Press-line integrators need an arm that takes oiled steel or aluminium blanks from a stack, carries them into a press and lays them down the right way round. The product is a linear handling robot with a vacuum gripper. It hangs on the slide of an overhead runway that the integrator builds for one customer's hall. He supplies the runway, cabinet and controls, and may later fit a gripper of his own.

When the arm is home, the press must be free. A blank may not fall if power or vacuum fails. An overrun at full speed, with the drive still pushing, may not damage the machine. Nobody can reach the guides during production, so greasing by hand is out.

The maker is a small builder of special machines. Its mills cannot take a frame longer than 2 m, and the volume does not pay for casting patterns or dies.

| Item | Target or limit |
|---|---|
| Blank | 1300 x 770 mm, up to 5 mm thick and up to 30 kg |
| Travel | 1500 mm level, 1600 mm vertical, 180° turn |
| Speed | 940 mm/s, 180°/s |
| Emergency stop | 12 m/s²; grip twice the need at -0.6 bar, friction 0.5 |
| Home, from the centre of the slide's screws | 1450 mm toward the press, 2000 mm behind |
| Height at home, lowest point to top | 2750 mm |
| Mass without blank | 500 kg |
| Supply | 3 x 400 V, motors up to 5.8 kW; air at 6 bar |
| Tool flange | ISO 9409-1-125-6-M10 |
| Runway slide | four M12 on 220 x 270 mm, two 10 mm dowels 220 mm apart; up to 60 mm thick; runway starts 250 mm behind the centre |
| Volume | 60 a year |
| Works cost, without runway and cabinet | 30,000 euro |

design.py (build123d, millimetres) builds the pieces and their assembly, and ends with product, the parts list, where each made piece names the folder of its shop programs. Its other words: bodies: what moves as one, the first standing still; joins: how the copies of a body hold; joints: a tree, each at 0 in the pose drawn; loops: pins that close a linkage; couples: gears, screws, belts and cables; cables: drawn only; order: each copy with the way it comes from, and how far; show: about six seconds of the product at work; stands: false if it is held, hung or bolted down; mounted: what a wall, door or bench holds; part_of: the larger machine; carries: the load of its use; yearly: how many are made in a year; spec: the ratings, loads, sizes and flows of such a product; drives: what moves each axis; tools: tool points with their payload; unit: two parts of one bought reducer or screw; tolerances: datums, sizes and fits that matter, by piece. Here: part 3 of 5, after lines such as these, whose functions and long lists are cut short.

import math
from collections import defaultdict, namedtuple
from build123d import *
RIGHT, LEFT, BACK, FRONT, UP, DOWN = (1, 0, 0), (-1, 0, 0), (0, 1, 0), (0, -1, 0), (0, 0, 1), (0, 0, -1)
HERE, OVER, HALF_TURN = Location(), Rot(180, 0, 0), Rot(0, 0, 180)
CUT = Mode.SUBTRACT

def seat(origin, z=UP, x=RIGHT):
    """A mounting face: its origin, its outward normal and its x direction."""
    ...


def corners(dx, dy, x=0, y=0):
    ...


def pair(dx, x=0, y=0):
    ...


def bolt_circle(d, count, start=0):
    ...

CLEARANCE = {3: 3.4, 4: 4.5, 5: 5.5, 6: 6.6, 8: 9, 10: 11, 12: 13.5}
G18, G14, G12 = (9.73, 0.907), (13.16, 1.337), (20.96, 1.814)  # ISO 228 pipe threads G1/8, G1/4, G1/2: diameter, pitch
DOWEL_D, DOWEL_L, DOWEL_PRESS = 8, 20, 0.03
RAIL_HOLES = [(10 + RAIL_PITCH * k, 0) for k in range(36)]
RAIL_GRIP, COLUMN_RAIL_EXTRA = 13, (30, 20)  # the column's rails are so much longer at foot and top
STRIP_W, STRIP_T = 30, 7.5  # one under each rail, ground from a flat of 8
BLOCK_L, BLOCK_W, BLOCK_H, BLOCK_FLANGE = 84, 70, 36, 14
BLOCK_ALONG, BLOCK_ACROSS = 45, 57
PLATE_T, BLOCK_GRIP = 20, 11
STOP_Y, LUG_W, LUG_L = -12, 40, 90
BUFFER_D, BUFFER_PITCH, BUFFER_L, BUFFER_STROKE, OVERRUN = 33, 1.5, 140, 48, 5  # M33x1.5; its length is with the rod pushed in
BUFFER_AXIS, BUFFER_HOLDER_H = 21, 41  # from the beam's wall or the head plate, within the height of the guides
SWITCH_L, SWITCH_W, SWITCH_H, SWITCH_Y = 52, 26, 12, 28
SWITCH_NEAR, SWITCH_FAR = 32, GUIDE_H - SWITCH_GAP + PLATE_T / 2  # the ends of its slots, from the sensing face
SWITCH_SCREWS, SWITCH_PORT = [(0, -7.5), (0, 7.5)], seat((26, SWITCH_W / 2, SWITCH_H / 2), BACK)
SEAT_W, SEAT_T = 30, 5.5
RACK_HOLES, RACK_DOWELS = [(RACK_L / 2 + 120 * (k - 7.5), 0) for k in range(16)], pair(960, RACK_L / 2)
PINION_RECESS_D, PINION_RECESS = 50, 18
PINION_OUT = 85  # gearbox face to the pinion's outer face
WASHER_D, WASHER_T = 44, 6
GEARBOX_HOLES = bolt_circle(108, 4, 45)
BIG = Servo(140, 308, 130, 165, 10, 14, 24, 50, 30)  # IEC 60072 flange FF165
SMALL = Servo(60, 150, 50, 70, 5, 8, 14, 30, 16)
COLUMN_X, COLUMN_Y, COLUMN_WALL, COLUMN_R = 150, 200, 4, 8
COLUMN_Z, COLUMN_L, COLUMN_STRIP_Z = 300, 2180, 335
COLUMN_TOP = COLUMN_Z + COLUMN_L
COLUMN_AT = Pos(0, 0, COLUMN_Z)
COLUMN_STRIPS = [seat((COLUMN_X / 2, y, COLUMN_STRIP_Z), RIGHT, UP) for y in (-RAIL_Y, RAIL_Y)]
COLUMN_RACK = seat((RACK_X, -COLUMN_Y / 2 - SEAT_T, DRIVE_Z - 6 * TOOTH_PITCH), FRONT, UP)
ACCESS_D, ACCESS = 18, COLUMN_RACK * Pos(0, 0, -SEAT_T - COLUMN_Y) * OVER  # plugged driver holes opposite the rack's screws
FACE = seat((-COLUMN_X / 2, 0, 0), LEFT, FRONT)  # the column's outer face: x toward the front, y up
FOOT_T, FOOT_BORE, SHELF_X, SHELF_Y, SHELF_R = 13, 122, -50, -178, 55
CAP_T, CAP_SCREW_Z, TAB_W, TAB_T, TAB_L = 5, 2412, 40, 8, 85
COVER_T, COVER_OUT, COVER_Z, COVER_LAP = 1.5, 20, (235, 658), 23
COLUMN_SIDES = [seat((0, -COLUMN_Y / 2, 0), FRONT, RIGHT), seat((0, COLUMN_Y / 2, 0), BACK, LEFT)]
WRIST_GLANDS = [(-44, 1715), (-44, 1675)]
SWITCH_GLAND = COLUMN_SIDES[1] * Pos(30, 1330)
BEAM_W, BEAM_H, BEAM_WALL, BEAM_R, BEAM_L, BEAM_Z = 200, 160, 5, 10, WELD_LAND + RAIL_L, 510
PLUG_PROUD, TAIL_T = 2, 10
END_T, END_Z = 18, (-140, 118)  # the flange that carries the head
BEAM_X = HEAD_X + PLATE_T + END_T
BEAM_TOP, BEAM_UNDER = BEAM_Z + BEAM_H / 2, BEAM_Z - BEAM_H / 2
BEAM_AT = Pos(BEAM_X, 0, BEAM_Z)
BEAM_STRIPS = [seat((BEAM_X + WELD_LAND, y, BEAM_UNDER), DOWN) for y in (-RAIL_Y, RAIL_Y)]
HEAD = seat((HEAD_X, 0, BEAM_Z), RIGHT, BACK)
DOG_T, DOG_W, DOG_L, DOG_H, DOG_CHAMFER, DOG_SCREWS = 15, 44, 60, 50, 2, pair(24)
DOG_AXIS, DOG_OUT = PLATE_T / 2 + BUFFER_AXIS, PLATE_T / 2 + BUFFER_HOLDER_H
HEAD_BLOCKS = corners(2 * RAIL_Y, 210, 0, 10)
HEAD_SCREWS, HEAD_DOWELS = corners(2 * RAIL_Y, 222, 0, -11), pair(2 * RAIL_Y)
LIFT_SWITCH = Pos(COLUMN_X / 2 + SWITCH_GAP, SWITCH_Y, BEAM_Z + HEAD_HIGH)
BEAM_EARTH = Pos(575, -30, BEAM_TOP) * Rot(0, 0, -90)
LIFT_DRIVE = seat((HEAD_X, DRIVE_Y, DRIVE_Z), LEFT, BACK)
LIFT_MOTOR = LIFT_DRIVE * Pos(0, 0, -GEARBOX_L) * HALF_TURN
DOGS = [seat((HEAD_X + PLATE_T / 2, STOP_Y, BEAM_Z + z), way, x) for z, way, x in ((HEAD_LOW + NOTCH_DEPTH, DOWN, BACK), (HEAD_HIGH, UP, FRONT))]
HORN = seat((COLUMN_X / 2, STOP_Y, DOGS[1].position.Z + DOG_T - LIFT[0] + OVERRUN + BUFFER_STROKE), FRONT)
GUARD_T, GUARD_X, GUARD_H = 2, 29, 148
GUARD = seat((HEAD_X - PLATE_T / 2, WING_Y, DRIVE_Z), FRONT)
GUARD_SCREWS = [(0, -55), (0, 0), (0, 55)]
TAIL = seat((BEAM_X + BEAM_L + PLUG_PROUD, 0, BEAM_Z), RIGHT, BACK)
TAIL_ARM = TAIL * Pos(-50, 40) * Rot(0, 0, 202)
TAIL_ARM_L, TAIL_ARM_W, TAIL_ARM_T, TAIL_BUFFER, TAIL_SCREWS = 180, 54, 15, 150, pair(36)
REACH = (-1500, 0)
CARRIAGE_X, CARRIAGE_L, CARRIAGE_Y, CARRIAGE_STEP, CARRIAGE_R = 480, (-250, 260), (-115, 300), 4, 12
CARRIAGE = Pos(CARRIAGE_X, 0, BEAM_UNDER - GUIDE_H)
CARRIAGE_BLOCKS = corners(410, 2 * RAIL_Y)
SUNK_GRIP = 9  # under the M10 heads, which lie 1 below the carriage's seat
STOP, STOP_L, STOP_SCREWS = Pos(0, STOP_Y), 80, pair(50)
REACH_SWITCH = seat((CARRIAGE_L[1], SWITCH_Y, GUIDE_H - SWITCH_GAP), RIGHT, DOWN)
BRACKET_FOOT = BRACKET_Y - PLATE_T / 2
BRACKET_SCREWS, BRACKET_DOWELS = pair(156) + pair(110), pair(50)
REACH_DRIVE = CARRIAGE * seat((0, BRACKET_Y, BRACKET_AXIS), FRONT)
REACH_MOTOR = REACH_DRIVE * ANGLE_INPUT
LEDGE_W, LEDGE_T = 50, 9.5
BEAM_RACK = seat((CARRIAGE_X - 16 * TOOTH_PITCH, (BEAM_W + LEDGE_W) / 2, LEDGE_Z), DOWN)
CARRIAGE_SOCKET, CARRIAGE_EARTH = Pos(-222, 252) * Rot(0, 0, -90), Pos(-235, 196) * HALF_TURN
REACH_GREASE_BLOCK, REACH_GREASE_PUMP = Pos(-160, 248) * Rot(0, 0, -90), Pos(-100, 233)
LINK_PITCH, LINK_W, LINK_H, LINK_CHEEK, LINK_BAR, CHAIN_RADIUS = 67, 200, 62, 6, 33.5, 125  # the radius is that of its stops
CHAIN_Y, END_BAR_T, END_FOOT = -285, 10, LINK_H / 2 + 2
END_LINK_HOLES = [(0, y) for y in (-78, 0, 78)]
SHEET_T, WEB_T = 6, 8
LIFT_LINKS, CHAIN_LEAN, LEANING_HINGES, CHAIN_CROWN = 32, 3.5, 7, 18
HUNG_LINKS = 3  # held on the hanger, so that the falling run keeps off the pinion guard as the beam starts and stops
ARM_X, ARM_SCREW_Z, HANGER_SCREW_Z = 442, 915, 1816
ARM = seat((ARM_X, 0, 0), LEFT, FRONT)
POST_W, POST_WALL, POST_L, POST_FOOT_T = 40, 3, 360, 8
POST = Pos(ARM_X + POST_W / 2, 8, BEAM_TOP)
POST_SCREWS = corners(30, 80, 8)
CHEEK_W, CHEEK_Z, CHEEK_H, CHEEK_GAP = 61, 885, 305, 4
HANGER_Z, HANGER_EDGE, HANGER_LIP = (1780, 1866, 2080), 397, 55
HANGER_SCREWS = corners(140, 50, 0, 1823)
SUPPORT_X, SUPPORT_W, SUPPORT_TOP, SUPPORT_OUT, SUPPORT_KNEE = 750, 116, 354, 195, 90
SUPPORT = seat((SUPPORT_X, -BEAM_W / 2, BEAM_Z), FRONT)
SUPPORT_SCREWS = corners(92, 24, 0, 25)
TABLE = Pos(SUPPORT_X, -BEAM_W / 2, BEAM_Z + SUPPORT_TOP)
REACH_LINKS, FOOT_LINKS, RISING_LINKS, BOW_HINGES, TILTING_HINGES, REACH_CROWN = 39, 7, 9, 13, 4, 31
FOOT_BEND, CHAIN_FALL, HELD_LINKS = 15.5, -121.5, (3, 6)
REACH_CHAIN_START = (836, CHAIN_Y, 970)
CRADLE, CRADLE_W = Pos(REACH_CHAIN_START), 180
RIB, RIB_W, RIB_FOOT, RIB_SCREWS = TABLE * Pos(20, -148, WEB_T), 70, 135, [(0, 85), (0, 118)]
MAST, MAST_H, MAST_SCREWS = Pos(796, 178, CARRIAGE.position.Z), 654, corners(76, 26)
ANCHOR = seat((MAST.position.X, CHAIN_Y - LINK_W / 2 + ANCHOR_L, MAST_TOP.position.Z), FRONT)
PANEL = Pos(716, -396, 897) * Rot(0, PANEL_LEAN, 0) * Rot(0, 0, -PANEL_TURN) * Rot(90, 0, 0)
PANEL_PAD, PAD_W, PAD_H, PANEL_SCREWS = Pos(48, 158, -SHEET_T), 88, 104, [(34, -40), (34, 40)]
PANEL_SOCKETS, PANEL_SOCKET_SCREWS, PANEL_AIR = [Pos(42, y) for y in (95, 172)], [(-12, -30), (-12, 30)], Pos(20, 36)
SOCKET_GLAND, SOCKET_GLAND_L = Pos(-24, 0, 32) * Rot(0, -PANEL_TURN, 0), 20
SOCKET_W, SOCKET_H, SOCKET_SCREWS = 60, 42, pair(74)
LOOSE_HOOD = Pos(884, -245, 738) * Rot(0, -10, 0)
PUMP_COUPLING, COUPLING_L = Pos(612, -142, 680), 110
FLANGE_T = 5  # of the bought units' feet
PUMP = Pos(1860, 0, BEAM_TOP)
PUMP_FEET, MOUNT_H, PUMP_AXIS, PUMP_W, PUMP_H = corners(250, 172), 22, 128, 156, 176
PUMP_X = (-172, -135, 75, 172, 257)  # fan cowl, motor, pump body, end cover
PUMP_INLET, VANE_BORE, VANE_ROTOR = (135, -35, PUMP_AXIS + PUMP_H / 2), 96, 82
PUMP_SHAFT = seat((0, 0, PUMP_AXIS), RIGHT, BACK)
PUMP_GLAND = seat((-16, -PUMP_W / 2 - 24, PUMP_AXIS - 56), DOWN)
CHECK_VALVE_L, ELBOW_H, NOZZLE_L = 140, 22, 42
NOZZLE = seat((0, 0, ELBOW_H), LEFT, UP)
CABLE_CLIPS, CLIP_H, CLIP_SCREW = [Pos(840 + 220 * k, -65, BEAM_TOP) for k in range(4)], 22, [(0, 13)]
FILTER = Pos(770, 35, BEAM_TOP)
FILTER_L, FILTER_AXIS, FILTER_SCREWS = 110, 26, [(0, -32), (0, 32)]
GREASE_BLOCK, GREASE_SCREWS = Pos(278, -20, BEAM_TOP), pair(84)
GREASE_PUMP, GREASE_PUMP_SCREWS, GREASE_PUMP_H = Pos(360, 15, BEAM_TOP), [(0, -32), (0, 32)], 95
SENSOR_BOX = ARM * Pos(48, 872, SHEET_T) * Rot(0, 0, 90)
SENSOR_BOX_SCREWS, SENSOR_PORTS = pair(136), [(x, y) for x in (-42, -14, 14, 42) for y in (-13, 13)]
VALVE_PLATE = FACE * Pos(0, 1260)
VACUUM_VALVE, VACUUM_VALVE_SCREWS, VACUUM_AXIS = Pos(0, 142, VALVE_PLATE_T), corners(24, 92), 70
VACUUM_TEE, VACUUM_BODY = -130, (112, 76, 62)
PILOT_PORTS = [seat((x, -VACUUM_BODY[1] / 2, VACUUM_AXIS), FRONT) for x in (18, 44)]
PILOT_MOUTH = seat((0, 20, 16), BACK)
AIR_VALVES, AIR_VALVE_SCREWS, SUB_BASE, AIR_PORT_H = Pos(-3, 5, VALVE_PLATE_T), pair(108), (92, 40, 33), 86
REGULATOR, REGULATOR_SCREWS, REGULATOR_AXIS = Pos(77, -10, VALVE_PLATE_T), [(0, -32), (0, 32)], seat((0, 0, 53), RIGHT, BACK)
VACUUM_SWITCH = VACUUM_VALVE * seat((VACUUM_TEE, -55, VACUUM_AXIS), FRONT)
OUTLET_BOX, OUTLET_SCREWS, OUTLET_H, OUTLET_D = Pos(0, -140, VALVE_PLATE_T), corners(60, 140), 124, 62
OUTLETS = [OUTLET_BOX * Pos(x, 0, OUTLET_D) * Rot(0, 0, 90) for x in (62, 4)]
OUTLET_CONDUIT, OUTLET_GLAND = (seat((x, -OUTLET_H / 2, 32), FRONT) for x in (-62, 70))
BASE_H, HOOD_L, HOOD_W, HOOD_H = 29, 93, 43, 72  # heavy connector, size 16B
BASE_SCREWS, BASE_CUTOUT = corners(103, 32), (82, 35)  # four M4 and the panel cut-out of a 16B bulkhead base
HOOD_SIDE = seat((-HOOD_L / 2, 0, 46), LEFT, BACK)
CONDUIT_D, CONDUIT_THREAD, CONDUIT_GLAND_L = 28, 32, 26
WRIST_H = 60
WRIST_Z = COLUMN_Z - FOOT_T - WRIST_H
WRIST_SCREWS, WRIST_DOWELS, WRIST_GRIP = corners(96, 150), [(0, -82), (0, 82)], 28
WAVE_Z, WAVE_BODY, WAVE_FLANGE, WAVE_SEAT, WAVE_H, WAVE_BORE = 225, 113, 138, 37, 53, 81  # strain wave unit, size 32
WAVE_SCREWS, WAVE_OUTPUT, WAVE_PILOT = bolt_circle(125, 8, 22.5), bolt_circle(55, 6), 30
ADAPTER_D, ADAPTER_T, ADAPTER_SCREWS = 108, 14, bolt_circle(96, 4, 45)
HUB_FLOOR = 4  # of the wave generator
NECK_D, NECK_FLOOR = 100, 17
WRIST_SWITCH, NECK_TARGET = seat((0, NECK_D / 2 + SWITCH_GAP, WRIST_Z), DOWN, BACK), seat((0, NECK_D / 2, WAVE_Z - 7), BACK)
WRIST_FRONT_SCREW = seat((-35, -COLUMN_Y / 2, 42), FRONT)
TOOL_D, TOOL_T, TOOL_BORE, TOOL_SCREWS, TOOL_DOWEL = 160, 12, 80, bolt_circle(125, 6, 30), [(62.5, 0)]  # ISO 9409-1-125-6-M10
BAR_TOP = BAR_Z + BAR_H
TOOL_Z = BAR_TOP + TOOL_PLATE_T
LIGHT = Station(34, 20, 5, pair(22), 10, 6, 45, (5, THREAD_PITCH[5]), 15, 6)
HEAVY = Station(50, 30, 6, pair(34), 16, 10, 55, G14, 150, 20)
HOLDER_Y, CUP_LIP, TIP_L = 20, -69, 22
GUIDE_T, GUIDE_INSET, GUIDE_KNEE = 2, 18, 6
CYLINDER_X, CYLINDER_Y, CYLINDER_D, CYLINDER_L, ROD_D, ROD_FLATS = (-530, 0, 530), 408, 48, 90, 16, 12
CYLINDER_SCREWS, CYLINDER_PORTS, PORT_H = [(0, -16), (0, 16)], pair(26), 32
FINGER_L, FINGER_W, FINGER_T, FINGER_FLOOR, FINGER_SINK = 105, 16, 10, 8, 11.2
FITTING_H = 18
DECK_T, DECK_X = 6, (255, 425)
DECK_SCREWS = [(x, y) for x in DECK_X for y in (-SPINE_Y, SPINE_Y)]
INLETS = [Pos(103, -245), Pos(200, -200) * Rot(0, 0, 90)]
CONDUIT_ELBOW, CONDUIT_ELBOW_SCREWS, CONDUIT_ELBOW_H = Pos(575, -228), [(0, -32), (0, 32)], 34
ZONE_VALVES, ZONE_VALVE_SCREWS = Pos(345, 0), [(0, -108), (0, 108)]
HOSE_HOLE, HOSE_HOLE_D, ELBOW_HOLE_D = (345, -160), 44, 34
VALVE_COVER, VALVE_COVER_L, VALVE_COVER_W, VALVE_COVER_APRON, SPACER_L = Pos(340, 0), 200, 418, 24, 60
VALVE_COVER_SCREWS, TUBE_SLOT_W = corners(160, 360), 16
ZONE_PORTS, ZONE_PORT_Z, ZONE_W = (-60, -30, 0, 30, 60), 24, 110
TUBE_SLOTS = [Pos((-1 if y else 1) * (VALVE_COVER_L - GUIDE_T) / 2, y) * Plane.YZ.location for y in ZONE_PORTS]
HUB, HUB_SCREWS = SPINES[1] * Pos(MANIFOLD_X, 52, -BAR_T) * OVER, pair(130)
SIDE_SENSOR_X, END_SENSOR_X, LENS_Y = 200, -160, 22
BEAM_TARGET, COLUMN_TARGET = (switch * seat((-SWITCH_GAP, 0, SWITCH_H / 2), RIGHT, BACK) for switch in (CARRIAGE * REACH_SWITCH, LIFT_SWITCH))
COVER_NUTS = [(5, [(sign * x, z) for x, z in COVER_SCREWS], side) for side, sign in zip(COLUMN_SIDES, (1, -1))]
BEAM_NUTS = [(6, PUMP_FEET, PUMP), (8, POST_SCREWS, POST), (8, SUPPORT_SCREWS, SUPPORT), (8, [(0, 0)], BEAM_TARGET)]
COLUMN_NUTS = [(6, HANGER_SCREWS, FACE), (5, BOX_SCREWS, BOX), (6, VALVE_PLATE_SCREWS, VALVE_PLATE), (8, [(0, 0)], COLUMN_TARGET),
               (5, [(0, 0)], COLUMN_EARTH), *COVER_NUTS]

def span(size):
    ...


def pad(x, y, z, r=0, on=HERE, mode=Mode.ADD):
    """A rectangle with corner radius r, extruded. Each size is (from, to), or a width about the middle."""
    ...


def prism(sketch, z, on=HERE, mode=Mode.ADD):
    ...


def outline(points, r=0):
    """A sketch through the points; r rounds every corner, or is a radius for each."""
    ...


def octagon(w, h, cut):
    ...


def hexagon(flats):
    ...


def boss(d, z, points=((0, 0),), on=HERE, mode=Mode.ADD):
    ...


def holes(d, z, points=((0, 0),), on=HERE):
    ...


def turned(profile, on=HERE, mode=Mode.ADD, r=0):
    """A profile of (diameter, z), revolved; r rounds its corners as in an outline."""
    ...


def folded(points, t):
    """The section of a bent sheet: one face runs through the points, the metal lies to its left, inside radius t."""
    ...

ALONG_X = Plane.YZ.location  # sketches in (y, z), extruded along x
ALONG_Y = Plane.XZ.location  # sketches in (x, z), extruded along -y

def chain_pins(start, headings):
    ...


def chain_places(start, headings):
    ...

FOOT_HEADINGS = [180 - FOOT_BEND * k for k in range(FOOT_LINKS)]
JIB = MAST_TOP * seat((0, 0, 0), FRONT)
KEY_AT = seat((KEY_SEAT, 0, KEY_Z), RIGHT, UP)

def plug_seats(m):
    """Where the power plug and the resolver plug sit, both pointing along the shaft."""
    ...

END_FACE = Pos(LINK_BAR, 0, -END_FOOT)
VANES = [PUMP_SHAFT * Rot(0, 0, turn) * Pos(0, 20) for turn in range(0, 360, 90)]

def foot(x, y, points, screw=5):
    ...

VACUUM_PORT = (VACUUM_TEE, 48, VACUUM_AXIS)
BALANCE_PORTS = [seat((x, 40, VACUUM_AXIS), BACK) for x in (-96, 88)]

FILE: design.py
def make_vacuum_valve():
    """It stands off the plate on a pedestal. The pump's hose and the vacuum switch share the tee at its rear end."""
    (length, height, depth), along = VACUUM_BODY, seat((0, 0, VACUUM_AXIS), RIGHT, BACK)
    tee = seat((VACUUM_TEE, 0, VACUUM_AXIS), BACK)
    with BuildPart() as valve:
        prism(octagon(height, depth, 12), span(length), along)
        chamfer(valve.faces().filter_by(Axis.X).edges(), 3)
        foot(40, 106, VACUUM_VALVE_SCREWS)
        pad(30, 44, (FLANGE_T, VACUUM_AXIS), 8)
        turned([(0, VACUUM_TEE), (24, VACUUM_TEE), (24, -72), (44, -72), (52, -66), (52, 66), (44, 72), (24, 72), (24, 96), (18, 100), (0, 100)], along)
        for x in ((-82, -72), (72, 78), (-114, -106)):
            prism(hexagon(32), x, along)
        turned([(0, -55), (20, -55), (20, -24), (30, -20), (30, 20), (22, 24), (22, VACUUM_PORT[1]), (0, VACUUM_PORT[1])], tee)
        for y in ((26, 36), (-40, -30)):
            prism(hexagon(27), y, tee)
        for port in BALANCE_PORTS:
            boss(15, (-port.position.Y, 0), on=port)
        for port in PILOT_PORTS:
            holes(G18[0], (-8, 0), on=port)
        holes(G14[0], (-11, 0), on=VACUUM_VALVE.inverse() * VACUUM_SWITCH)
    return valve.part


COIL_PLUG = Pos(34, VACUUM_BODY[1] / 2, VACUUM_AXIS) * Rot(-90, 0, 0)


def make_vacuum_valve_coil():
    face = VACUUM_AXIS + VACUUM_BODY[2] / 2
    with BuildPart() as coil:
        pad(60, 50, (face, face + 16), 8, Pos(4, 0))
        fillet(coil.edges().group_by(Axis.Z)[-1], 4)
        prism(hexagon(17), (face + 16, face + 20), Pos(4, 0))
    return coil.part


def make_vacuum_valve_plug():
    with BuildPart() as plug:
        pad(32, 30, (0, 34), 5)
        fillet(plug.edges().group_by(Axis.Z)[-1], 3)
        turned([(0, 34), (18, 34), (18, 44), (13, 50), (0, 50)])
    return plug.part


def make_pilot_elbow():
    with BuildPart() as elbow:
        turned([(0, -6), (G18[0], -6), (G18[0], 0), (13, 0), (13, 22), (9, 25), (0, 25)])
        prism(hexagon(14), (0, 7))
        boss(11, (-PILOT_MOUTH.position.Y, 0), on=PILOT_MOUTH)
        holes(5, (-6, PILOT_MOUTH.position.Z + 3))
        holes(4, (-PILOT_MOUTH.position.Y, 0), on=PILOT_MOUTH)
    return elbow.part


VALVE_SLICES, AIR_PORTS = (-33, -11, 11, 33), (0, 24)


def sub_base_port(way, offset, rise=0):
    """On that side of the air valves' sub-base."""
    length, width, z = SUB_BASE
    return VALVE_PLATE * AIR_VALVES * seat((way[0] * length / 2 or offset, way[1] * width / 2 or offset, z + rise), way, UP)


def make_air_valves():
    length, width, z = SUB_BASE
    with BuildPart() as valves:
        foot(120, 20, AIR_VALVE_SCREWS)
        boss(14, (FLANGE_T, z), pair(60))
        prism(octagon(width, 22, 4), span(length), seat((0, 0, z), RIGHT, BACK))
        for x in VALVE_SLICES:
            spool = seat((x, 0, z + 25), BACK)
            pad(18, 28, (-24, 38), 4, spool)
            turned([(0, 38), (16, 38), (16, 48), (12, 52), (0, 52)], spool)
        boss(11, (z + 25, AIR_PORT_H), [(x, y) for x in VALVE_SLICES for y in AIR_PORTS])
    return valves.part


def make_air_valve_coil():
    axis = SUB_BASE[2] + 25
    with BuildPart() as coil:
        turned([(0, 24), (20, 24), (20, 50), (12, 54), (12, 60), (0, 60)], seat((0, 0, axis), FRONT))
        pad(14, (-46, -28), (axis, axis + 36), 4)
    return coil.part


def make_regulator():
    with BuildPart() as body:
        foot(20, 78, REGULATOR_SCREWS)
        pad(12, 24, (FLANGE_T, REGULATOR_AXIS.position.Z), 4)
        turned([(0, -20), (34, -20), (40, -16), (40, 18), (30, 26), (30, 40), (0, 40)], REGULATOR_AXIS)
        prism(hexagon(36), (28, 34), REGULATOR_AXIS)
        turned([(0, 60), (12, 60), (12, 88), (34, 90), (38, 94), (38, 112), (34, 112), (34, 110), (0, 110)])  # gauge
    return body.part


def make_regulator_knob():
    d, length = 48, 42
    with BuildPart() as cap:
        boss(d, (0, length))
        fillet(cap.edges().group_by(Axis.Z)[-1], 18)
        holes(5, (4, 22), bolt_circle(d + 2, 12))
    return cap.part


SWITCH_PLUG = seat((-16, 0, 62), LEFT, UP)


def make_vacuum_switch():
    """It hangs by its thread."""
    with BuildPart() as switch:
        pad(32, 32, (28, 86), 8)
        chamfer(switch.faces().filter_by(Axis.Z).edges(), 3)
        boss(G14[0], (-9, 28))
        prism(hexagon(19), (0, 10))
        boss(14, (86, 96))
    return switch.part


def make_vacuum_switch_plug():
    with BuildPart() as plug:
        pad(30, 26, (0, 30), 5)
        fillet(plug.edges().group_by(Axis.Z)[-1], 3)
    return plug.part


def make_outlet_box():
    with BuildPart() as box:
        foot(76, 154, OUTLET_SCREWS)
        pad(188, OUTLET_H, (FLANGE_T, OUTLET_D), 6)
        for outlet in OUTLETS:
            holes(4, (-10, 0), BASE_SCREWS, OUTLET_BOX.inverse() * outlet)
            pad(*BASE_CUTOUT, (-50, 0), 3, OUTLET_BOX.inverse() * outlet, CUT)
        holes(CONDUIT_THREAD, (-14, 0), on=OUTLET_CONDUIT)
        holes(24, (-OUTLET_H, 0), on=OUTLET_CONDUIT)  # the gripper's two hoses pass straight through
        holes(16, (-10, 0), on=OUTLET_GLAND)
    return box.part


def make_connector_base():
    with BuildPart() as base:
        foot(113, HOOD_W + 2, BASE_SCREWS, 4)
        pad(HOOD_L, HOOD_W, (FLANGE_T, BASE_H), 5)
        pad(HOOD_L - 10, HOOD_W - 10, (BASE_H, BASE_H + 10), 2)  # contact insert
        pad(*BASE_CUTOUT, (0, FLANGE_T), 3, mode=CUT)  # its terminals are wired from below
        for side in (HERE, HALF_TURN):  # locking levers
            pad(70, (HOOD_W / 2, HOOD_W / 2 + 5), (12, 20), on=side)
            for x in (-30, 30):
                pad(10, (HOOD_W / 2, HOOD_W / 2 + 3), (20, BASE_H + 14), on=side * Pos(x, 0))
    return base.part


def hood(entry, taper=0):
    side = [(HOOD_L / 2, 0), (HOOD_L / 2, 22), (HOOD_L / 2 - taper, HOOD_H)]
    with BuildPart() as shell:
        prism(outline(side + [(-x, z) for x, z in side[::-1]]), span(HOOD_W), ALONG_Y)
        fillet([edge for edge in shell.edges() if edge.bounding_box().size.Z > 1], 5)
        fillet(shell.edges().group_by(Axis.Z)[-1], 3)
        pad(HOOD_L - 10, HOOD_W - 10, (0, 10), 2, mode=CUT)
        holes(CONDUIT_THREAD, (-14, 0), on=entry)
    return shell.part


def make_straight_hood():
    return hood(Pos(0, 0, HOOD_H), 10)


def make_angled_hood():
    return hood(HOOD_SIDE)


SUPPLY_PLUG_H = 128


def make_supply_plug():
    with BuildPart() as plug:
        pad(76, HOOD_W, (0, 108), 5)
        fillet(plug.edges().group_by(Axis.Z)[-1], 4)
        pad(68, HOOD_W - 8, (0, 12), 2, mode=CUT)
        prism(hexagon(24), (108, SUPPLY_PLUG_H))
    return plug.part


def make_pump_coupling():
    """Two hoods, mated and latched."""
    middle = COUPLING_L / 2
    with BuildPart() as coupling:
        pad(43, 36, (14, COUPLING_L - 14), 5)
        chamfer(coupling.faces().filter_by(Axis.Z).edges(), 3)
        pad(47, 40, (middle - 6, middle + 6), 6)
        prism(hexagon(20), (0, COUPLING_L))
    return coupling.part


def make_conduit_gland():
    with BuildPart() as gland:
        turned([(24, -10), (CONDUIT_THREAD, -10), (CONDUIT_THREAD, 0), (38, 0), (38, CONDUIT_GLAND_L - 4), (35, CONDUIT_GLAND_L),
                (CONDUIT_D + 1, CONDUIT_GLAND_L), (CONDUIT_D + 1, CONDUIT_GLAND_L - 6), (24, CONDUIT_GLAND_L - 6)])
    return gland.part

def make_conduit_elbow():
    mouth = seat((0, 0, CONDUIT_ELBOW_H), LEFT, UP)
    with BuildPart() as elbow:
        foot(50, 80, CONDUIT_ELBOW_SCREWS)
        turned([(0, FLANGE_T), (46, FLANGE_T), (46, CONDUIT_ELBOW_H + 20), (34, CONDUIT_ELBOW_H + 26), (0, CONDUIT_ELBOW_H + 26)])
        boss(38, (0, 60), on=mouth)
        boss(ELBOW_HOLE_D - 0.6, (-DECK_T - 2, 0))  # lines the hole in the deck
        holes(30, (-DECK_T - 2, CONDUIT_ELBOW_H + 14))
        holes(24, (0, 60), on=mouth)
    return elbow.part


def socket_mouth(on):
    """Three phases and earth, eight pins for brake and 24 V lines, and the resolver's six inside a screen of their own."""
    pins = (3, 11)
    turned([(0, 0), (40, 0), (40, 14), (34, 14), (34, pins[0]), (0, pins[0])], on)
    boss(13, pins, on=on)
    holes(11.5, pins, on=on)
    boss(2, pins, bolt_circle(24, 4), on)
    boss(1, pins, bolt_circle(24, 4, 35) + bolt_circle(24, 4, 55) + bolt_circle(6.5, 6), on)


def make_motor_socket():
    with BuildPart() as socket:
        foot(86, 30, SOCKET_SCREWS)
        pad(SOCKET_W, SOCKET_W, (FLANGE_T, SOCKET_H), 6)
        socket_mouth(Pos(0, 0, SOCKET_H))
    return socket.part


HOUSING_W, HOUSING_H, LATCH_PIVOT = 46, 48, [(8, 18)]


def make_panel_socket():
    """Its mouth looks along the panel; the gland in its sloping back takes three cables."""
    with BuildPart() as socket:
        prism(outline([(-36, 0), (30, 0), (30, HOUSING_H), (-8, HOUSING_H), (-36, 20)], [0, 0, 0, 6, 6]), span(HOUSING_W), ALONG_Y)
        chamfer([edge for face in socket.faces().filter_by(Axis.Y) for edge in face.edges() if edge.center().Z > 1 and edge.center().X < 29], 3)
        pad(HOUSING_W, (0, HOUSING_H + 2), (24, 34), 5, ALONG_X)  # collar
        pad((-20, -4), 74, (0, FLANGE_T), 5)
        holes(CLEARANCE[5], (0, FLANGE_T), PANEL_SOCKET_SCREWS)
        socket_mouth(seat((34, 0, HOUSING_H / 2 + 1), RIGHT, BACK))
        boss(8, span(HOUSING_W + 12), LATCH_PIVOT, ALONG_Y)
        prism(hexagon(27), (-3, 6), SOCKET_GLAND)
        turned([(0, 6), (27, 6), (27, SOCKET_GLAND_L - 3), (24, SOCKET_GLAND_L), (0, SOCKET_GLAND_L)], SOCKET_GLAND)
    return socket.part


def make_socket_latch():
    """A stirrup whose two hooks draw the plug home."""
    top = HOUSING_H + 12
    side = [(0, 10), (20, 10), (46, 16), (46, 24), (38, 24), (38, 32), (46, 32), (44, 40), (24, 38), (18, top), (2, top)]
    with BuildPart() as latch:
        prism(outline(side, 2), span(HOUSING_W + 7), ALONG_Y)
        pad(100, HOUSING_W + 1, (0, top - 5), mode=CUT)
        holes(8, span(HOUSING_W + 7), LATCH_PIVOT, ALONG_Y)
    return latch.part


# ---------------------------------------------------------------- gripper deck, and its bought units
def make_deck():
    through = (-DECK_T, 0)
    with BuildPart() as deck:
        prism(outline([(36, -280), (230, -280), (230, -202), (535, -202), (535, -274), (608, -274), (608, -150), (446, -150), (446, 202), (234, 202),
                       (234, -134), (164, -134), (164, -205), (36, -205)], 8), through)
        holes(CLEARANCE[5], through, DECK_SCREWS)
        for points, on in ((CONDUIT_ELBOW_SCREWS, CONDUIT_ELBOW), (ZONE_VALVE_SCREWS, ZONE_VALVES), (VALVE_COVER_SCREWS, VALVE_COVER)):
            holes(5, through, points, on)
        for inlet in INLETS:
            holes(4, through, BASE_SCREWS, inlet)
            pad(*BASE_CUTOUT, through, 3, inlet, CUT)
        holes(ELBOW_HOLE_D, through, on=CONDUIT_ELBOW)
        holes(HOSE_HOLE_D, through, [HOSE_HOLE])
    return deck.part


def tube_slot(lip=0):
    half, top = TUBE_SLOT_W / 2 + lip, ZONE_PORT_Z + TUBE_SLOT_W / 2 + lip
    return outline([(-half, 0), (half, 0), (half, top), (-half, top)], [0, 0, half - 1, half - 1])


def make_tube_bush():
    """It is threaded on its tube, and the hood's slot comes down into its groove."""
    with BuildPart() as bush:
        prism(tube_slot(), span(GUIDE_T))
        for side in (HERE, Rot(0, 180, 0)):
            prism(tube_slot(2), (GUIDE_T / 2, GUIDE_T / 2 + 2), side)
        holes(9.5, span(GUIDE_T + 4), [(0, ZONE_PORT_Z)])
    return bush.part


def make_valve_cover():
    """A closed hood: its aprons reach down past the deck, and its sides have a slot for each tube."""
    half_w, half_l, top = VALVE_COVER_W / 2 - GUIDE_T, VALVE_COVER_L / 2 - GUIDE_T, SPACER_L
    with BuildPart() as cover:
        prism(folded([(-half_w, -VALVE_COVER_APRON), (-half_w, top), (half_w, top), (half_w, -VALVE_COVER_APRON)], GUIDE_T), span(2 * half_l - 5), ALONG_X)
        prism(folded([(-half_l, 1), (-half_l, top), (half_l, top), (half_l, 1)], GUIDE_T), span(2 * half_w - 5), ALONG_Y)
        for slot in TUBE_SLOTS:
            prism(tube_slot(), span(2 * GUIDE_T), slot, CUT)
        holes(CLEARANCE[5], (top, top + GUIDE_T), VALVE_COVER_SCREWS)
    return cover.part


def make_spacer():
    with BuildPart() as spacer:
        prism(hexagon(8), (0, SPACER_L))
        boss(5, (-8, 0))
        holes(5, (SPACER_L - 10, SPACER_L))
    return spacer.part


def make_zone_valves():
    with BuildPart() as valves:
        foot(60, 230, ZONE_VALVE_SCREWS)
        pad(ZONE_W, 200, (FLANGE_T, 36), 3)
        for y in ZONE_PORTS:
            pad(96, 26, (36, 50), 2, Pos(0, y))
    return valves.part


def make_sensor_hub():
    with BuildPart() as hub:
        foot(146, 30, HUB_SCREWS)
        pad(116, 30, (FLANGE_T, 20), 3)
        boss(11, (20, 28), [(x, 0) for x in range(-45, 46, 18)])
    return hub.part


def make_part_sensor():
    with BuildPart() as sensor:
        foot(18, (-7, 14), [(0, 0)])
        pad(18, 24, (0, 62), 3, Pos(0, LENS_Y))
        boss(12, (-4, 0), [(0, LENS_Y)])
    return sensor.part


def sleeve_thread(s):
    return 0, s.height + 8


def make_plunger_sleeve(s=LIGHT):
    with BuildPart() as sleeve:
        boss(s.sleeve, sleeve_thread(s))
        prism(hexagon(round(1.2 * s.sleeve)), (-5, 0))
        holes(s.rod + 0.1, (-5, s.top))
    return sleeve.part


def tip_thread(s):
    return CUP_LIP + s.cup_h, CUP_LIP + s.cup_h + 9


def make_plunger_rod(s=LIGHT):
    """Hollow, with a push-in port on top and the cup's thread in its tip."""
    collar, tip, nipple, (end, floor) = sleeve_thread(s)[1], s.rod + 9, s.nipple[0], tip_thread(s)
    with BuildPart() as rod:
        turned([(s.rod / 2, s.top), (s.rod + 2.5, s.top), (s.rod + 2.5, collar), (s.rod, collar), (s.rod, end + TIP_L + 3), (tip, end + TIP_L),
                (tip, end + 2), (tip - 3, end), (nipple, end), (nipple, floor), (s.rod / 2, floor)])
    return rod.part


def make_small_cup():
    """A flat cup on its M5 nipple."""
    d, h, nipple = LIGHT.cup_d, LIGHT.cup_h, LIGHT.nipple[0]
    with BuildPart() as cup:
        turned([(2, 7), (nipple, 7), (nipple, 0), (10, 0), (10, -3), (d, 0.6 - h), (d, -h), (d - 2, -h), (7, -4), (2, -4)])
    return cup.part


def make_large_cup():
    """A flat cup on a stiff back with a G1/4 nipple; its tread is left out"""
    d, h = HEAVY.cup_d, HEAVY.cup_h
    with BuildPart() as cup:
        turned([(5, 7), (G14[0], 7), (G14[0], 0), (22, 0), (22, -6), (0.7 * d, -8), (d, 1 - h), (d, -h), (d - 5, -h), (0.7 * d, -14), (5, -14)])
    return cup.part


def fitting(thread, flats, tube):
    with BuildPart() as part:
        boss(thread[0], (-6, 0))
        prism(hexagon(flats), (0, 7))
        boss(flats - 1, (7, FITTING_H))
        holes(tube - 2, (-6, FITTING_H))
    return part.part


def make_branch_fitting():
    return fitting(G18, 12, 6)


def make_feed_fitting():
    return fitting(G14, 16, 8)


def make_air_inlet():
    with BuildPart() as union:
        boss(16, (-20, FITTING_H))
        prism(hexagon(19), (0, 5))
        holes(6, (-20, FITTING_H))
    return union.part


def make_air_inlet_nut():
    with BuildPart() as nut:
        prism(hexagon(19), (0, 5))
        holes(16, (0, 5))
    return nut.part


def make_grommet():
    d = HOSE_HOLE_D
    with BuildPart() as grommet:
        turned([(d - 6, 2), (d + 3, 2), (d + 3, 0), (d, 0), (d, -DECK_T), (d + 1.5, -DECK_T), (d - 1, -DECK_T - 3), (d - 6, -DECK_T - 3)])
    return grommet.part


def make_swing_cylinder():
    with BuildPart() as barrel:
        turned([(0, 0), (CYLINDER_D, 0), (CYLINDER_D, -14), (CYLINDER_D - 2, -15), (CYLINDER_D, -16), (CYLINDER_D, 10 - CYLINDER_L), (28, -CYLINDER_L),
                (ROD_D + 0.06, -CYLINDER_L), (ROD_D + 0.06, -66), (40, -66), (40, -20), (0, -20)])
        boss(11, (0, PORT_H), CYLINDER_PORTS)
        holes(4, (-20, PORT_H), CYLINDER_PORTS)
        holes(5, (-13, 0), CYLINDER_SCREWS)
    return barrel.part


ROD_END = FINGER_FLOOR - BAR_TOP


def make_swing_rod():
    with BuildPart() as rod:
        boss(ROD_D, (ROD_END, -20.1))
        pad((0, 19.5), 4, (-65.9, -20.1))  # vane
        for side in (HERE, HALF_TURN):
            pad((ROD_FLATS / 2 - 0.03, ROD_D), ROD_D, (ROD_END, ROD_END + 6), on=side, mode=CUT)
        holes(5, (ROD_END, ROD_END + 14))
    return rod.part


def make_slot_nut():
    with BuildPart() as nut:
        prism(outline([(-6.8, -4), (6.8, -4), (6.8, -8), (4, -11), (-4, -11), (-6.8, -8)]), span(22), ALONG_X)
        pad(22, 7.6, (-4, -2))
        holes(5, (-11, -2))
    return nut.part


# ---------------------------------------------------------------- assembly: copies, bodies, joins and order
PLACES, BODIES, JOINS = defaultdict(list), defaultdict(list), []


def normal(place):
    return [round(v, 5) for v in Plane(place).z_dir]


def last(piece):
    return f"{piece}-{len(PLACES[piece])}"


def new_copy(piece, body, place):
    PLACES[piece].append(place)
    BODIES[body].append(last(piece))
    return last(piece)


def put(piece, body, places, way=None, travel=60, **joins):
    """One step. The copies come in along their own z axis unless a way is given; weld=, press= ... name what they are joined to."""
    places = places if isinstance(places, list) else [places]
    others = {kind: last(other) for kind, other in joins.items()}
    names = [new_copy(piece, body, place) for place in places]
    JOINS.extend([name, other, kind] for name in names for kind, other in others.items())
    return [{"put": names, "from": way or normal(places[0]), "travel": travel}]


def at(on, points, z=0):
    return [on * Pos(x, y, z) for x, y in points]


def screws(d, length, body, on, points, z, travel=None):
    """Class 8.8, set with medium thread locker."""
    return put(f"Screw M{d}x{length}", body, at(on, points, z), travel=travel or length + 2)


def mount(piece, body, on, points, length=10, travel=60, d=5):
    """A bought unit on its foot, and its screws."""
    return put(piece, body, on, travel=travel) + screws(d, length, body, on, points, FLANGE_T)


def rivet_nuts(body, tube, nuts):
    return [step for d, points, on in nuts for step in put(f"Rivet nut M{d}", body, at(on, points), travel=20, crimp=tube)]


def earth(body, on, length):
    """A ring lug on a spot that is masked from the paint."""
    return put("Earth lug", body, on, travel=10) + screws(5, length, body, on, [(0, 0)], 1)


def unit(parts, way, travel):
    """A bought unit of several parts: (piece, body, place)."""
    return [{"put": [new_copy(*part) for part in parts], "from": way, "travel": travel}]


def group(name, steps, way, travel):
    return [{"group": name, "steps": steps}, {"put": ["@" + name], "from": way, "travel": travel}]


SERVO_PARTS = ("housing", "front bearing", "stator", "rotor", "rear bearing", "brake", "resolver", "cover")


def fit_servo(name, m, body, rotor, on, length):
    steps = unit([(f"{name} {part}", rotor if part == "rotor" else body, on) for part in SERVO_PARTS], normal(on * OVER), m.shaft_l + 10)
    return steps + screws(m.screw, length, body, on * OVER, bolt_circle(m.circle, 4, 45), m.flange)


def fit_plugs(name, m, body, on):
    power, resolver = (on * plug for plug in plug_seats(m))
    return put("Power plug", body, power, travel=14, press=f"{name} housing") + put("Resolver plug", body, resolver, travel=14, press=f"{name} housing")


def fit_rack_drive(axis, body, gearbox, on, shaft, motor):
    housing, bearing, output, sun = gearbox
    pinion, rotor = f"{axis} pinion", f"{axis} rotor"
    steps = unit([(housing, body, on), (bearing, body, on), (output, pinion, shaft), (sun, rotor, motor)], normal(on * OVER), 100)
    steps += screws(8, 35, body, on, GEARBOX_HOLES, PLATE_T)
    steps += put("Key", pinion, shaft * KEY_AT, travel=12)
    steps += put("Pinion", pinion, shaft * Pos(0, 0, PINION_OUT), travel=200)
    steps += put("Pinion washer", pinion, shaft * Pos(0, 0, PINION_OUT - PINION_RECESS))
    steps += screws(12, 30, pinion, shaft, [(0, 0)], PINION_OUT - PINION_RECESS + WASHER_T)
    steps += fit_servo("Servo", BIG, body, rotor, motor, 30)
    JOINS.append([last(sun), last("Servo rotor"), "press"])  # a keyed push fit in the gearbox's hub
    return steps + fit_plugs("Servo", BIG, body, motor)


def fit_switch(body, on, slot):
    return put("Reference switch", body, on, travel=20) + screws(4, 20, body, on * Pos(slot, 0), SWITCH_SCREWS, SWITCH_H)


def fit_buffer(face, grip):
    """Screwed in from the front until its button stands one stroke before the holder's face, which is the dead stop, and locked from behind."""
    behind = face * Pos(0, 0, -grip) * OVER
    return put("Buffer", "beam", face, travel=BUFFER_L + 2) + put("Buffer nut", "beam", behind, travel=BUFFER_L - grip + 2)


def fit_greasing(body, block, pump, length):
    steps = mount("Grease block", body, block, GREASE_SCREWS, length) + mount("Grease pump", body, pump, GREASE_PUMP_SCREWS, length)
    return steps + put("Grease solenoid", body, pump * Pos(0, 0, GREASE_PUMP_H))


def build_carriage():
    body, foot_line, stop = "carriage", CARRIAGE * Pos(0, BRACKET_FOOT), CARRIAGE * STOP
    steps = put("Carriage", body, CARRIAGE)
    steps += put("Dowel", body, at(foot_line, BRACKET_DOWELS, -DOWEL_L / 2) + at(stop, [(0, 0)], -DOWEL_L / 2), press="Carriage")
    steps += put("Drive bracket", body, REACH_DRIVE, UP) + screws(10, 30, body, foot_line * OVER, BRACKET_SCREWS, SUNK_GRIP)
    steps += fit_rack_drive("reach", body, ("Angle gearbox housing", "Angle gearbox bearing", "Bevel wheel shaft", "Bevel pinion shaft"),
                            REACH_DRIVE, REACH_DRIVE * Rot(0, 0, 90), REACH_MOTOR)
    steps += put("Stop block", body, stop) + screws(10, 30, body, stop * OVER, STOP_SCREWS, SUNK_GRIP)
    steps += fit_switch(body, CARRIAGE * REACH_SWITCH, SWITCH_FAR) + fit_greasing(body, CARRIAGE * REACH_GREASE_BLOCK, CARRIAGE * REACH_GREASE_PUMP, 16)
    return steps + mount("Motor socket", body, CARRIAGE * CARRIAGE_SOCKET, SOCKET_SCREWS, 16) + earth(body, CARRIAGE * CARRIAGE_EARTH, 12)


def fit_rails(piece, body, strips):
    """The front rail is clocked to a straightedge as its screws are tightened, and the rear one to the front one."""
    steps = []
    for strip in strips:
        steps += put(piece, body, strip * Pos(0, 0, STRIP_T)) + screws(6, 20, body, strip, RAIL_HOLES, STRIP_T + RAIL_GRIP)
    return steps


def fit_rack(body, rack, bed, grip, travel=None):
    """Two dowels hold it in place for its screws."""
    steps = put("Dowel", body, at(rack, RACK_DOWELS, -grip), travel=22, press=bed)
    return steps + put("Rack", body, rack) + screws(8, 20, body, rack * OVER, RACK_HOLES, grip, travel)


def build_beam():
    body, clear = "beam", STOP_L / 2 + OVERRUN + BUFFER_STROKE
    lugs = [seat((CARRIAGE_X - end - way[0] * clear, STOP_Y, BEAM_UNDER - BUFFER_AXIS), way, UP) for end, way in zip(REACH, (LEFT, RIGHT))]
    steps = put("Beam", body, BEAM_AT)  # all welds MAG, the strips stitched between their holes
    steps += put("End plate", body, HEAD * Pos(0, 0, PLATE_T), LEFT, weld="Beam") + put("Tail plate", body, TAIL * Pos(0, 0, -TAIL_T), weld="Beam")
    steps += put("Buffer lug", body, lugs, DOWN, weld="Beam")
    steps += put("Rail strip", body, BEAM_STRIPS, weld="Beam") + put("Rack ledge", body, BEAM_RACK, BACK, weld="Beam")
    steps += rivet_nuts(body, "Beam", BEAM_NUTS) + [step for lug in lugs for step in fit_buffer(lug, LUG_L)]
    steps += fit_rails("Rail", body, BEAM_STRIPS) + fit_rack(body, BEAM_RACK, "Rack ledge", LEDGE_T) + screws(8, 16, body, BEAM_TARGET, [(0, 0)], 0)
    for x, y in CARRIAGE_BLOCKS:
        steps += put("Ball block", "carriage", CARRIAGE * Pos(x, y, BLOCK_H) * OVER, RIGHT, BEAM_X + BEAM_L + BLOCK_L - CARRIAGE_X - x)
    steps = group("beam", steps, UP, 200)
    for x, y in CARRIAGE_BLOCKS:
        steps += screws(8, 20, "carriage", CARRIAGE * Pos(x, y) * OVER, corners(BLOCK_ALONG, BLOCK_ACROSS), BLOCK_GRIP)
    steps += put("Tail arm", body, TAIL_ARM) + screws(10, 25, body, TAIL_ARM, TAIL_SCREWS, TAIL_ARM_T)
    return steps + put("Tail buffer", body, TAIL_ARM * Pos(TAIL_BUFFER, 0) * OVER)


def fit_head():
    """Blocks, head plate and drive go onto the column on the bench, where every screw and the mesh can be reached."""
    body, steps = "beam", []
    for x, y in HEAD_BLOCKS:
        steps += put("Ball block", body, HEAD * Pos(x, y, -BLOCK_H) * Rot(0, 0, 90), UP, COLUMN_L)
    head = put("Head plate", body, HEAD)
    for name, dog in zip(("lower stop", "upper stop"), DOGS):
        head += group(name, put("Stop dog", body, dog) + fit_buffer(dog * Pos(0, -DOG_AXIS, DOG_T), DOG_H), normal(dog), BUFFER_L)
        head += screws(10, 35, body, dog, DOG_SCREWS, DOG_T)
    steps += group("head", head + fit_switch(body, LIFT_SWITCH, SWITCH_FAR), RIGHT, 80)
    for x, y in HEAD_BLOCKS:
        steps += screws(8, 20, body, HEAD, corners(BLOCK_ACROSS, BLOCK_ALONG, x, y), BLOCK_GRIP)
    steps += fit_rack_drive("lift", body, ("Gearbox housing", "Gearbox bearing", "Planet carrier", "Sun shaft"), LIFT_DRIVE, LIFT_DRIVE, LIFT_MOTOR)
    return steps + put("Pinion guard", body, GUARD, travel=180) + screws(5, 12, body, GUARD, GUARD_SCREWS, GUARD_T)


def build_column():
    """The finished axis hangs on the hoist by its horn, and is bolted to the beam's flange from outside."""
    body = "column"
    steps = put("Column", body, COLUMN_AT) + put("Foot plate", body, Pos(0, 0, COLUMN_Z - FOOT_T), DOWN, weld="Column")
    steps += put("Stop horn", body, HORN, RIGHT, weld="Column")
    steps += put("Rail strip", body, COLUMN_STRIPS, weld="Column") + put("Rack seat", body, COLUMN_RACK, weld="Column")
    steps += rivet_nuts(body, "Column", COLUMN_NUTS) + fit_rails("Column rail", body, COLUMN_STRIPS)
    steps += fit_rack(body, COLUMN_RACK, "Rack seat", SEAT_T + COLUMN_WALL, COLUMN_Y + 20)
    steps += put("Hole plug", body, at(ACCESS, RACK_HOLES), travel=10, snap="Column") + screws(8, 16, body, COLUMN_TARGET, [(0, 0)], 0) + fit_head()
    steps = put("Dowel", "beam", at(HEAD, HEAD_DOWELS, PLATE_T - DOWEL_L / 2), LEFT, press="End plate") + group("column", steps, LEFT, 500)
    steps += screws(12, 35, "beam", HEAD, HEAD_SCREWS, PLATE_T + END_T)
    tabs = [side * Pos(0, CAP_SCREW_Z, -COLUMN_WALL) for side in COLUMN_SIDES]
    cap = put("Column cap", body, Pos(0, 0, COLUMN_TOP)) + put("Cap tab", body, tabs, DOWN, weld="Column cap")
    steps += group("cap", cap, UP, 100)
    for tab in tabs:
        steps += screws(8, 12, body, tab, [(0, 0)], COLUMN_WALL)
    return steps


WAVE = Pos(0, 0, WAVE_Z) * Rot(0, 0, -90)
WRIST_MOTOR = WAVE * Pos(0, 0, WAVE_H + ADAPTER_T) * OVER


def build_wrist():
    body, housing, output = "column", Pos(0, 0, WRIST_Z), Pos(0, 0, WAVE_Z)
    wrist = put("Wrist housing", body, housing) + screws(5, 8, body, housing * WRIST_FRONT_SCREW, [(0, 0)], 0)
    wrist += unit([("Circular spline", body, WAVE), ("Cross roller bearing", body, WAVE), ("Flexspline", "gripper", output)], UP, 80)
    wrist += screws(6, 30, body, WAVE, WAVE_SCREWS, WAVE_H)
    motor = put("Motor adapter", body, WAVE * Pos(0, 0, WAVE_H)) + fit_servo("Wrist servo", SMALL, body, "wrist rotor", WRIST_MOTOR, 20)
    motor += put("Wave generator", "wrist rotor", WAVE, DOWN) + screws(5, 16, "wrist rotor", WAVE * OVER, [(0, 0)], HUB_FLOOR - WAVE_SEAT)
    wrist += group("wrist motor", motor, UP, 80) + screws(5, 25, body, WAVE, ADAPTER_SCREWS, WAVE_H + ADAPTER_T)
    wrist += fit_plugs("Wrist servo", SMALL, body, WRIST_MOTOR)
    steps = put("Dowel", body, at(housing, WRIST_DOWELS, WRIST_H - DOWEL_L / 2), DOWN, press="Foot plate")
    steps += group("wrist", wrist, DOWN, 220) + screws(10, 40, body, housing * OVER, WRIST_SCREWS, WRIST_GRIP - WRIST_H)
    steps += put("Cable gland", body, at(COLUMN_SIDES[0], WRIST_GLANDS)) + put("Cable gland", body, SWITCH_GLAND)
    steps += put("Service cover", body, FACE * Pos(0, COVER_Z[0]))
    for d, points, side in COVER_NUTS:
        steps += screws(d, 12, body, side, points, COVER_T)
    neck = put("Tool neck", "gripper", Pos(0, 0, TOOL_Z)) + put("Flange dowel", "gripper", at(HERE, TOOL_DOWEL, TOOL_Z - DOWEL_L / 2), DOWN, press="Tool neck")
    steps += group("neck", neck, DOWN, 80) + screws(8, 30, "gripper", output * OVER, WAVE_OUTPUT, NECK_FLOOR)
    return steps + screws(8, 12, "gripper", NECK_TARGET, [(0, 0)], 0) + fit_switch(body, WRIST_SWITCH, SWITCH_NEAR)


LIFT_CHAIN_START = (ARM_X + END_FOOT, CHAIN_Y, ARM_SCREW_Z - LINK_BAR)


def lift_headings(lift):
    """The direction of each link of the column's chain: it rises from the arm, arches over and comes down to the hanger."""
    end = Vector(END_FOOT - COLUMN_X / 2, CHAIN_Y, HANGER_SCREW_Z + LINK_BAR + lift)
    rising = [90 - CHAIN_LEAN * min(max(k - 1, 0) / LEANING_HINGES, 1) for k in range(LIFT_LINKS)]  # it leans by its lowest hinges' play
    straight, arched = 12.0, 13.0
    for _ in range(30):
        headings = [h + (270 - h) * min(max((k - straight) / arched, 0), 1) for k, h in enumerate(rising)]
        miss = chain_pins(LIFT_CHAIN_START, headings)[-2] - end
        straight, arched = straight - miss.Z / (2 * LINK_PITCH), arched + miss.X * math.pi / (2 * LINK_PITCH)
    return headings


def lift_bends(lift):
    headings = lift_headings(lift)
    return {k: headings[k] - headings[k - 1] for k in range(2, LIFT_LINKS - HUNG_LINKS + 1) if k != CHAIN_CROWN}


LIFT_CHAIN = chain_places(LIFT_CHAIN_START, lift_headings(0))
LINK_BODIES = ["beam"] * 2 + [f"chain link {k}" for k in range(2, LIFT_LINKS - HUNG_LINKS)] + ["column"] * HUNG_LINKS


def bowed(tilt=0, straight=RISING_LINKS):
    """The beam's chain leaves the cradle, tilts toward the tail, runs straight, bows over and falls to the anchor."""
    rise = FOOT_HEADINGS[-1]
    bend = (rise - CHAIN_FALL) / BOW_HINGES
    free = [max(rise - tilt * min(k / TILTING_HINGES, 1) - bend * max(k - straight, 0), CHAIN_FALL) for k in range(1, REACH_LINKS - FOOT_LINKS)]
    return [*FOOT_HEADINGS, *free, CHAIN_FALL]


REACH_CHAIN = chain_places(REACH_CHAIN_START, bowed())
REACH_BODIES = ["beam"] * FOOT_LINKS + [f"beam chain link {k}" for k in range(FOOT_LINKS, REACH_LINKS - 1)] + ["carriage"]


def reach_bends(reach):
    """Both straight runs lie on the links' stops, so the chain carries itself over the whole stroke, above pump and tail arm."""
    def end(*shape):
        return chain_pins(REACH_CHAIN_START, bowed(*shape))[-2]

    tilt, straight = 0, RISING_LINKS
    for _ in range(80):
        here = end(tilt, straight)
        miss, a, b = REACH_CHAIN[-1].position - Vector(reach, 0, 0) - here, end(tilt + 1, straight) - here, end(tilt, straight + 1) - here
        tilt, straight = tilt + 0.25 * miss.cross(b).Y / a.cross(b).Y, straight + 0.25 * a.cross(miss).Y / a.cross(b).Y
    headings = bowed(tilt, straight)
    return {k: headings[k - 1] - headings[k] for k in range(FOOT_LINKS, REACH_LINKS) if k != REACH_CROWN}


def link_screws(body, place):
    return screws(6, 16, body, place * END_FACE, END_LINK_HOLES, END_BAR_T)


def screw_link(piece, body, place):
    return put(piece, body, place * OVER, travel=80) + link_screws(body, place * OVER)


def snap_links(before, pieces, bodies, places):
    """Snaps each link onto the one before; those with a mounting bar are screwed down."""
    steps = []
    for piece, body, place in zip(pieces, bodies, places):
        join = {"linked": before} if last(before) in BODIES[body] else {}
        steps += [{"put": step["put"], "in_place": "opened"} for step in put(piece, body, place, **join)]
        steps += link_screws(body, place) if piece != "Chain link" else []
        before = piece
    return steps


def build_lift_chain():
    body = "beam"
    hanger = put("Chain hanger", "column", FACE * Pos(0, HANGER_Z[0])) + screws(6, 20, "column", FACE, HANGER_SCREWS, SHEET_T)
    arm = put("Post foot", body, POST) + put("Post", body, POST * Pos(0, 0, POST_FOOT_T), weld="Post foot")
    arm += put("Chain arm", body, ARM * Pos(0, ARM_SCREW_Z), weld="Post")
    cheeks = [seat((ARM_X, CHAIN_Y + side * ((LINK_W + SHEET_T) / 2 + CHEEK_GAP), CHEEK_Z), FRONT) for side in (-1, 1)]
    arm += put("Chain cheek", body, cheeks, RIGHT, weld="Chain arm") + put("Post plug", body, POST * Pos(0, 0, POST_FOOT_T + POST_L), press="Post")
    steps = hanger + group("chain arm", arm, UP, 60) + screws(8, 25, body, POST, POST_SCREWS, POST_FOOT_T)
    steps += screw_link("Chain start link", body, LIFT_CHAIN[0])
    pieces = ["Chain mounting link" if k == LIFT_LINKS - HUNG_LINKS else "Chain link" for k in range(1, LIFT_LINKS - 1)]
    return steps + snap_links("Chain start link", pieces + ["Chain end link"], LINK_BODIES[1:], LIFT_CHAIN[1:])

def build_mast():
    body, back = "carriage", PANEL * PANEL_PAD
    mast = put("Mast foot", body, MAST) + put("Mast", body, MAST, weld="Mast foot") + put("Mast jib", body, JIB, weld="Mast")
    mast += put("Anchor plate", body, ANCHOR, LEFT, weld="Mast jib") + put("Anchor bar", body, REACH_CHAIN[-1] * OVER * END_FACE, FRONT, weld="Anchor plate")
    mast += put("Panel pad", body, back, weld="Mast jib") + put("Connector panel", body, PANEL)
    mast += put("Screw M6x12", body, [place * OVER for place in at(back, PANEL_SCREWS, -SHEET_T)], travel=14)
    for socket in PANEL_SOCKETS:
        mast += unit([(piece, body, PANEL * socket) for piece in ("Panel socket", "Socket latch")], normal(PANEL), 30)
        mast += screws(5, 10, body, PANEL * socket, PANEL_SOCKET_SCREWS, FLANGE_T)
    mast += put("Air inlet", body, PANEL * PANEL_AIR) + put("Air inlet nut", body, PANEL * PANEL_AIR * Pos(0, 0, -SHEET_T) * OVER, travel=16)
    mast += screw_link("Chain end link", body, REACH_CHAIN[-1])
    return group("mast", mast, UP, 400) + screws(8, 25, body, MAST, MAST_SCREWS, POST_FOOT_T)


def build_reach_chain():
    body = "beam"
    support = put("Support web", body, SUPPORT)
    support += put("Support gusset", body, [SUPPORT * Pos(x, SUPPORT_KNEE) * ALONG_X for x, _ in pair(SUPPORT_W - 20)], BACK, 200, weld="Support web")
    support += put("Support table", body, TABLE, weld="Support gusset")
    JOINS.append([last("Support table"), "Support gusset-1", "weld"])
    steps = group("chain support", support, FRONT, 60) + screws(8, 25, body, SUPPORT, SUPPORT_SCREWS, WEB_T)
    cradle = put("Cradle rib", body, RIB) + put("Chain cradle", body, CRADLE, weld="Cradle rib")
    steps += group("cradle", cradle, UP, 60) + screws(8, 16, body, RIB, RIB_SCREWS, SHEET_T)
    pieces, places = ["Chain mounting link" if k in HELD_LINKS else "Chain link" for k in range(REACH_LINKS)], [link * OVER for link in REACH_CHAIN]
    cradled, free = slice(1, FOOT_LINKS), slice(FOOT_LINKS, -1)
    steps += screw_link("Chain start link", body, REACH_CHAIN[0]) + snap_links("Chain start link", pieces[cradled], REACH_BODIES[cradled], places[cradled])
    steps += build_mast() + snap_links("Chain mounting link", pieces[free], REACH_BODIES[free], places[free])
    return steps + put("Supply plug", "supply plug", LOOSE_HOOD, RIGHT) + put("Pump coupling", "pump coupling", PUMP_COUPLING, FRONT)


def equip_beam():
    body, inlet = "beam", PUMP * Pos(PUMP_INLET)
    steps = put("Pump mount", body, at(PUMP, PUMP_FEET))
    pump = [(piece, body, PUMP) for piece in ("Pump motor", "Pump fan cowl", "Pump body", "Pump rotor", "Pump cover")]
    pump += [("Pump vane", body, PUMP * vane) for vane in VANES] + [("Pump knob", body, PUMP * PUMP_SHAFT * Pos(-48, 34, PUMP_X[-1]))]
    steps += unit(pump, UP, 60) + screws(6, 12, body, PUMP, PUMP_FEET, MOUNT_H + FLANGE_T)
    steps += put("Check valve", body, inlet) + put("Hose elbow", body, inlet * Pos(0, 0, CHECK_VALVE_L))
    steps += put("Hose clamp", body, PLACES["Hose elbow"][0] * NOZZLE * Pos(0, 0, NOZZLE_L - 7), clamp="Hose elbow")
    steps += put("Cable gland", body, PUMP * PUMP_GLAND, travel=10) + put("Cable clip", body, CABLE_CLIPS)
    for clip in CABLE_CLIPS:
        steps += screws(5, 8, body, clip, CLIP_SCREW, 3)
    steps += mount("Vacuum filter", body, FILTER, FILTER_SCREWS) + fit_greasing(body, GREASE_BLOCK, GREASE_PUMP, 10) + earth(body, BEAM_EARTH, 8)
    ports = at(SENSOR_BOX, SENSOR_PORTS, 24)
    steps += mount("Sensor box", body, SENSOR_BOX, SENSOR_BOX_SCREWS, travel=25)
    return steps + put("Sensor plug", body, ports[4:6], travel=12) + put("Port cap", body, ports[:4] + ports[6:], travel=12)
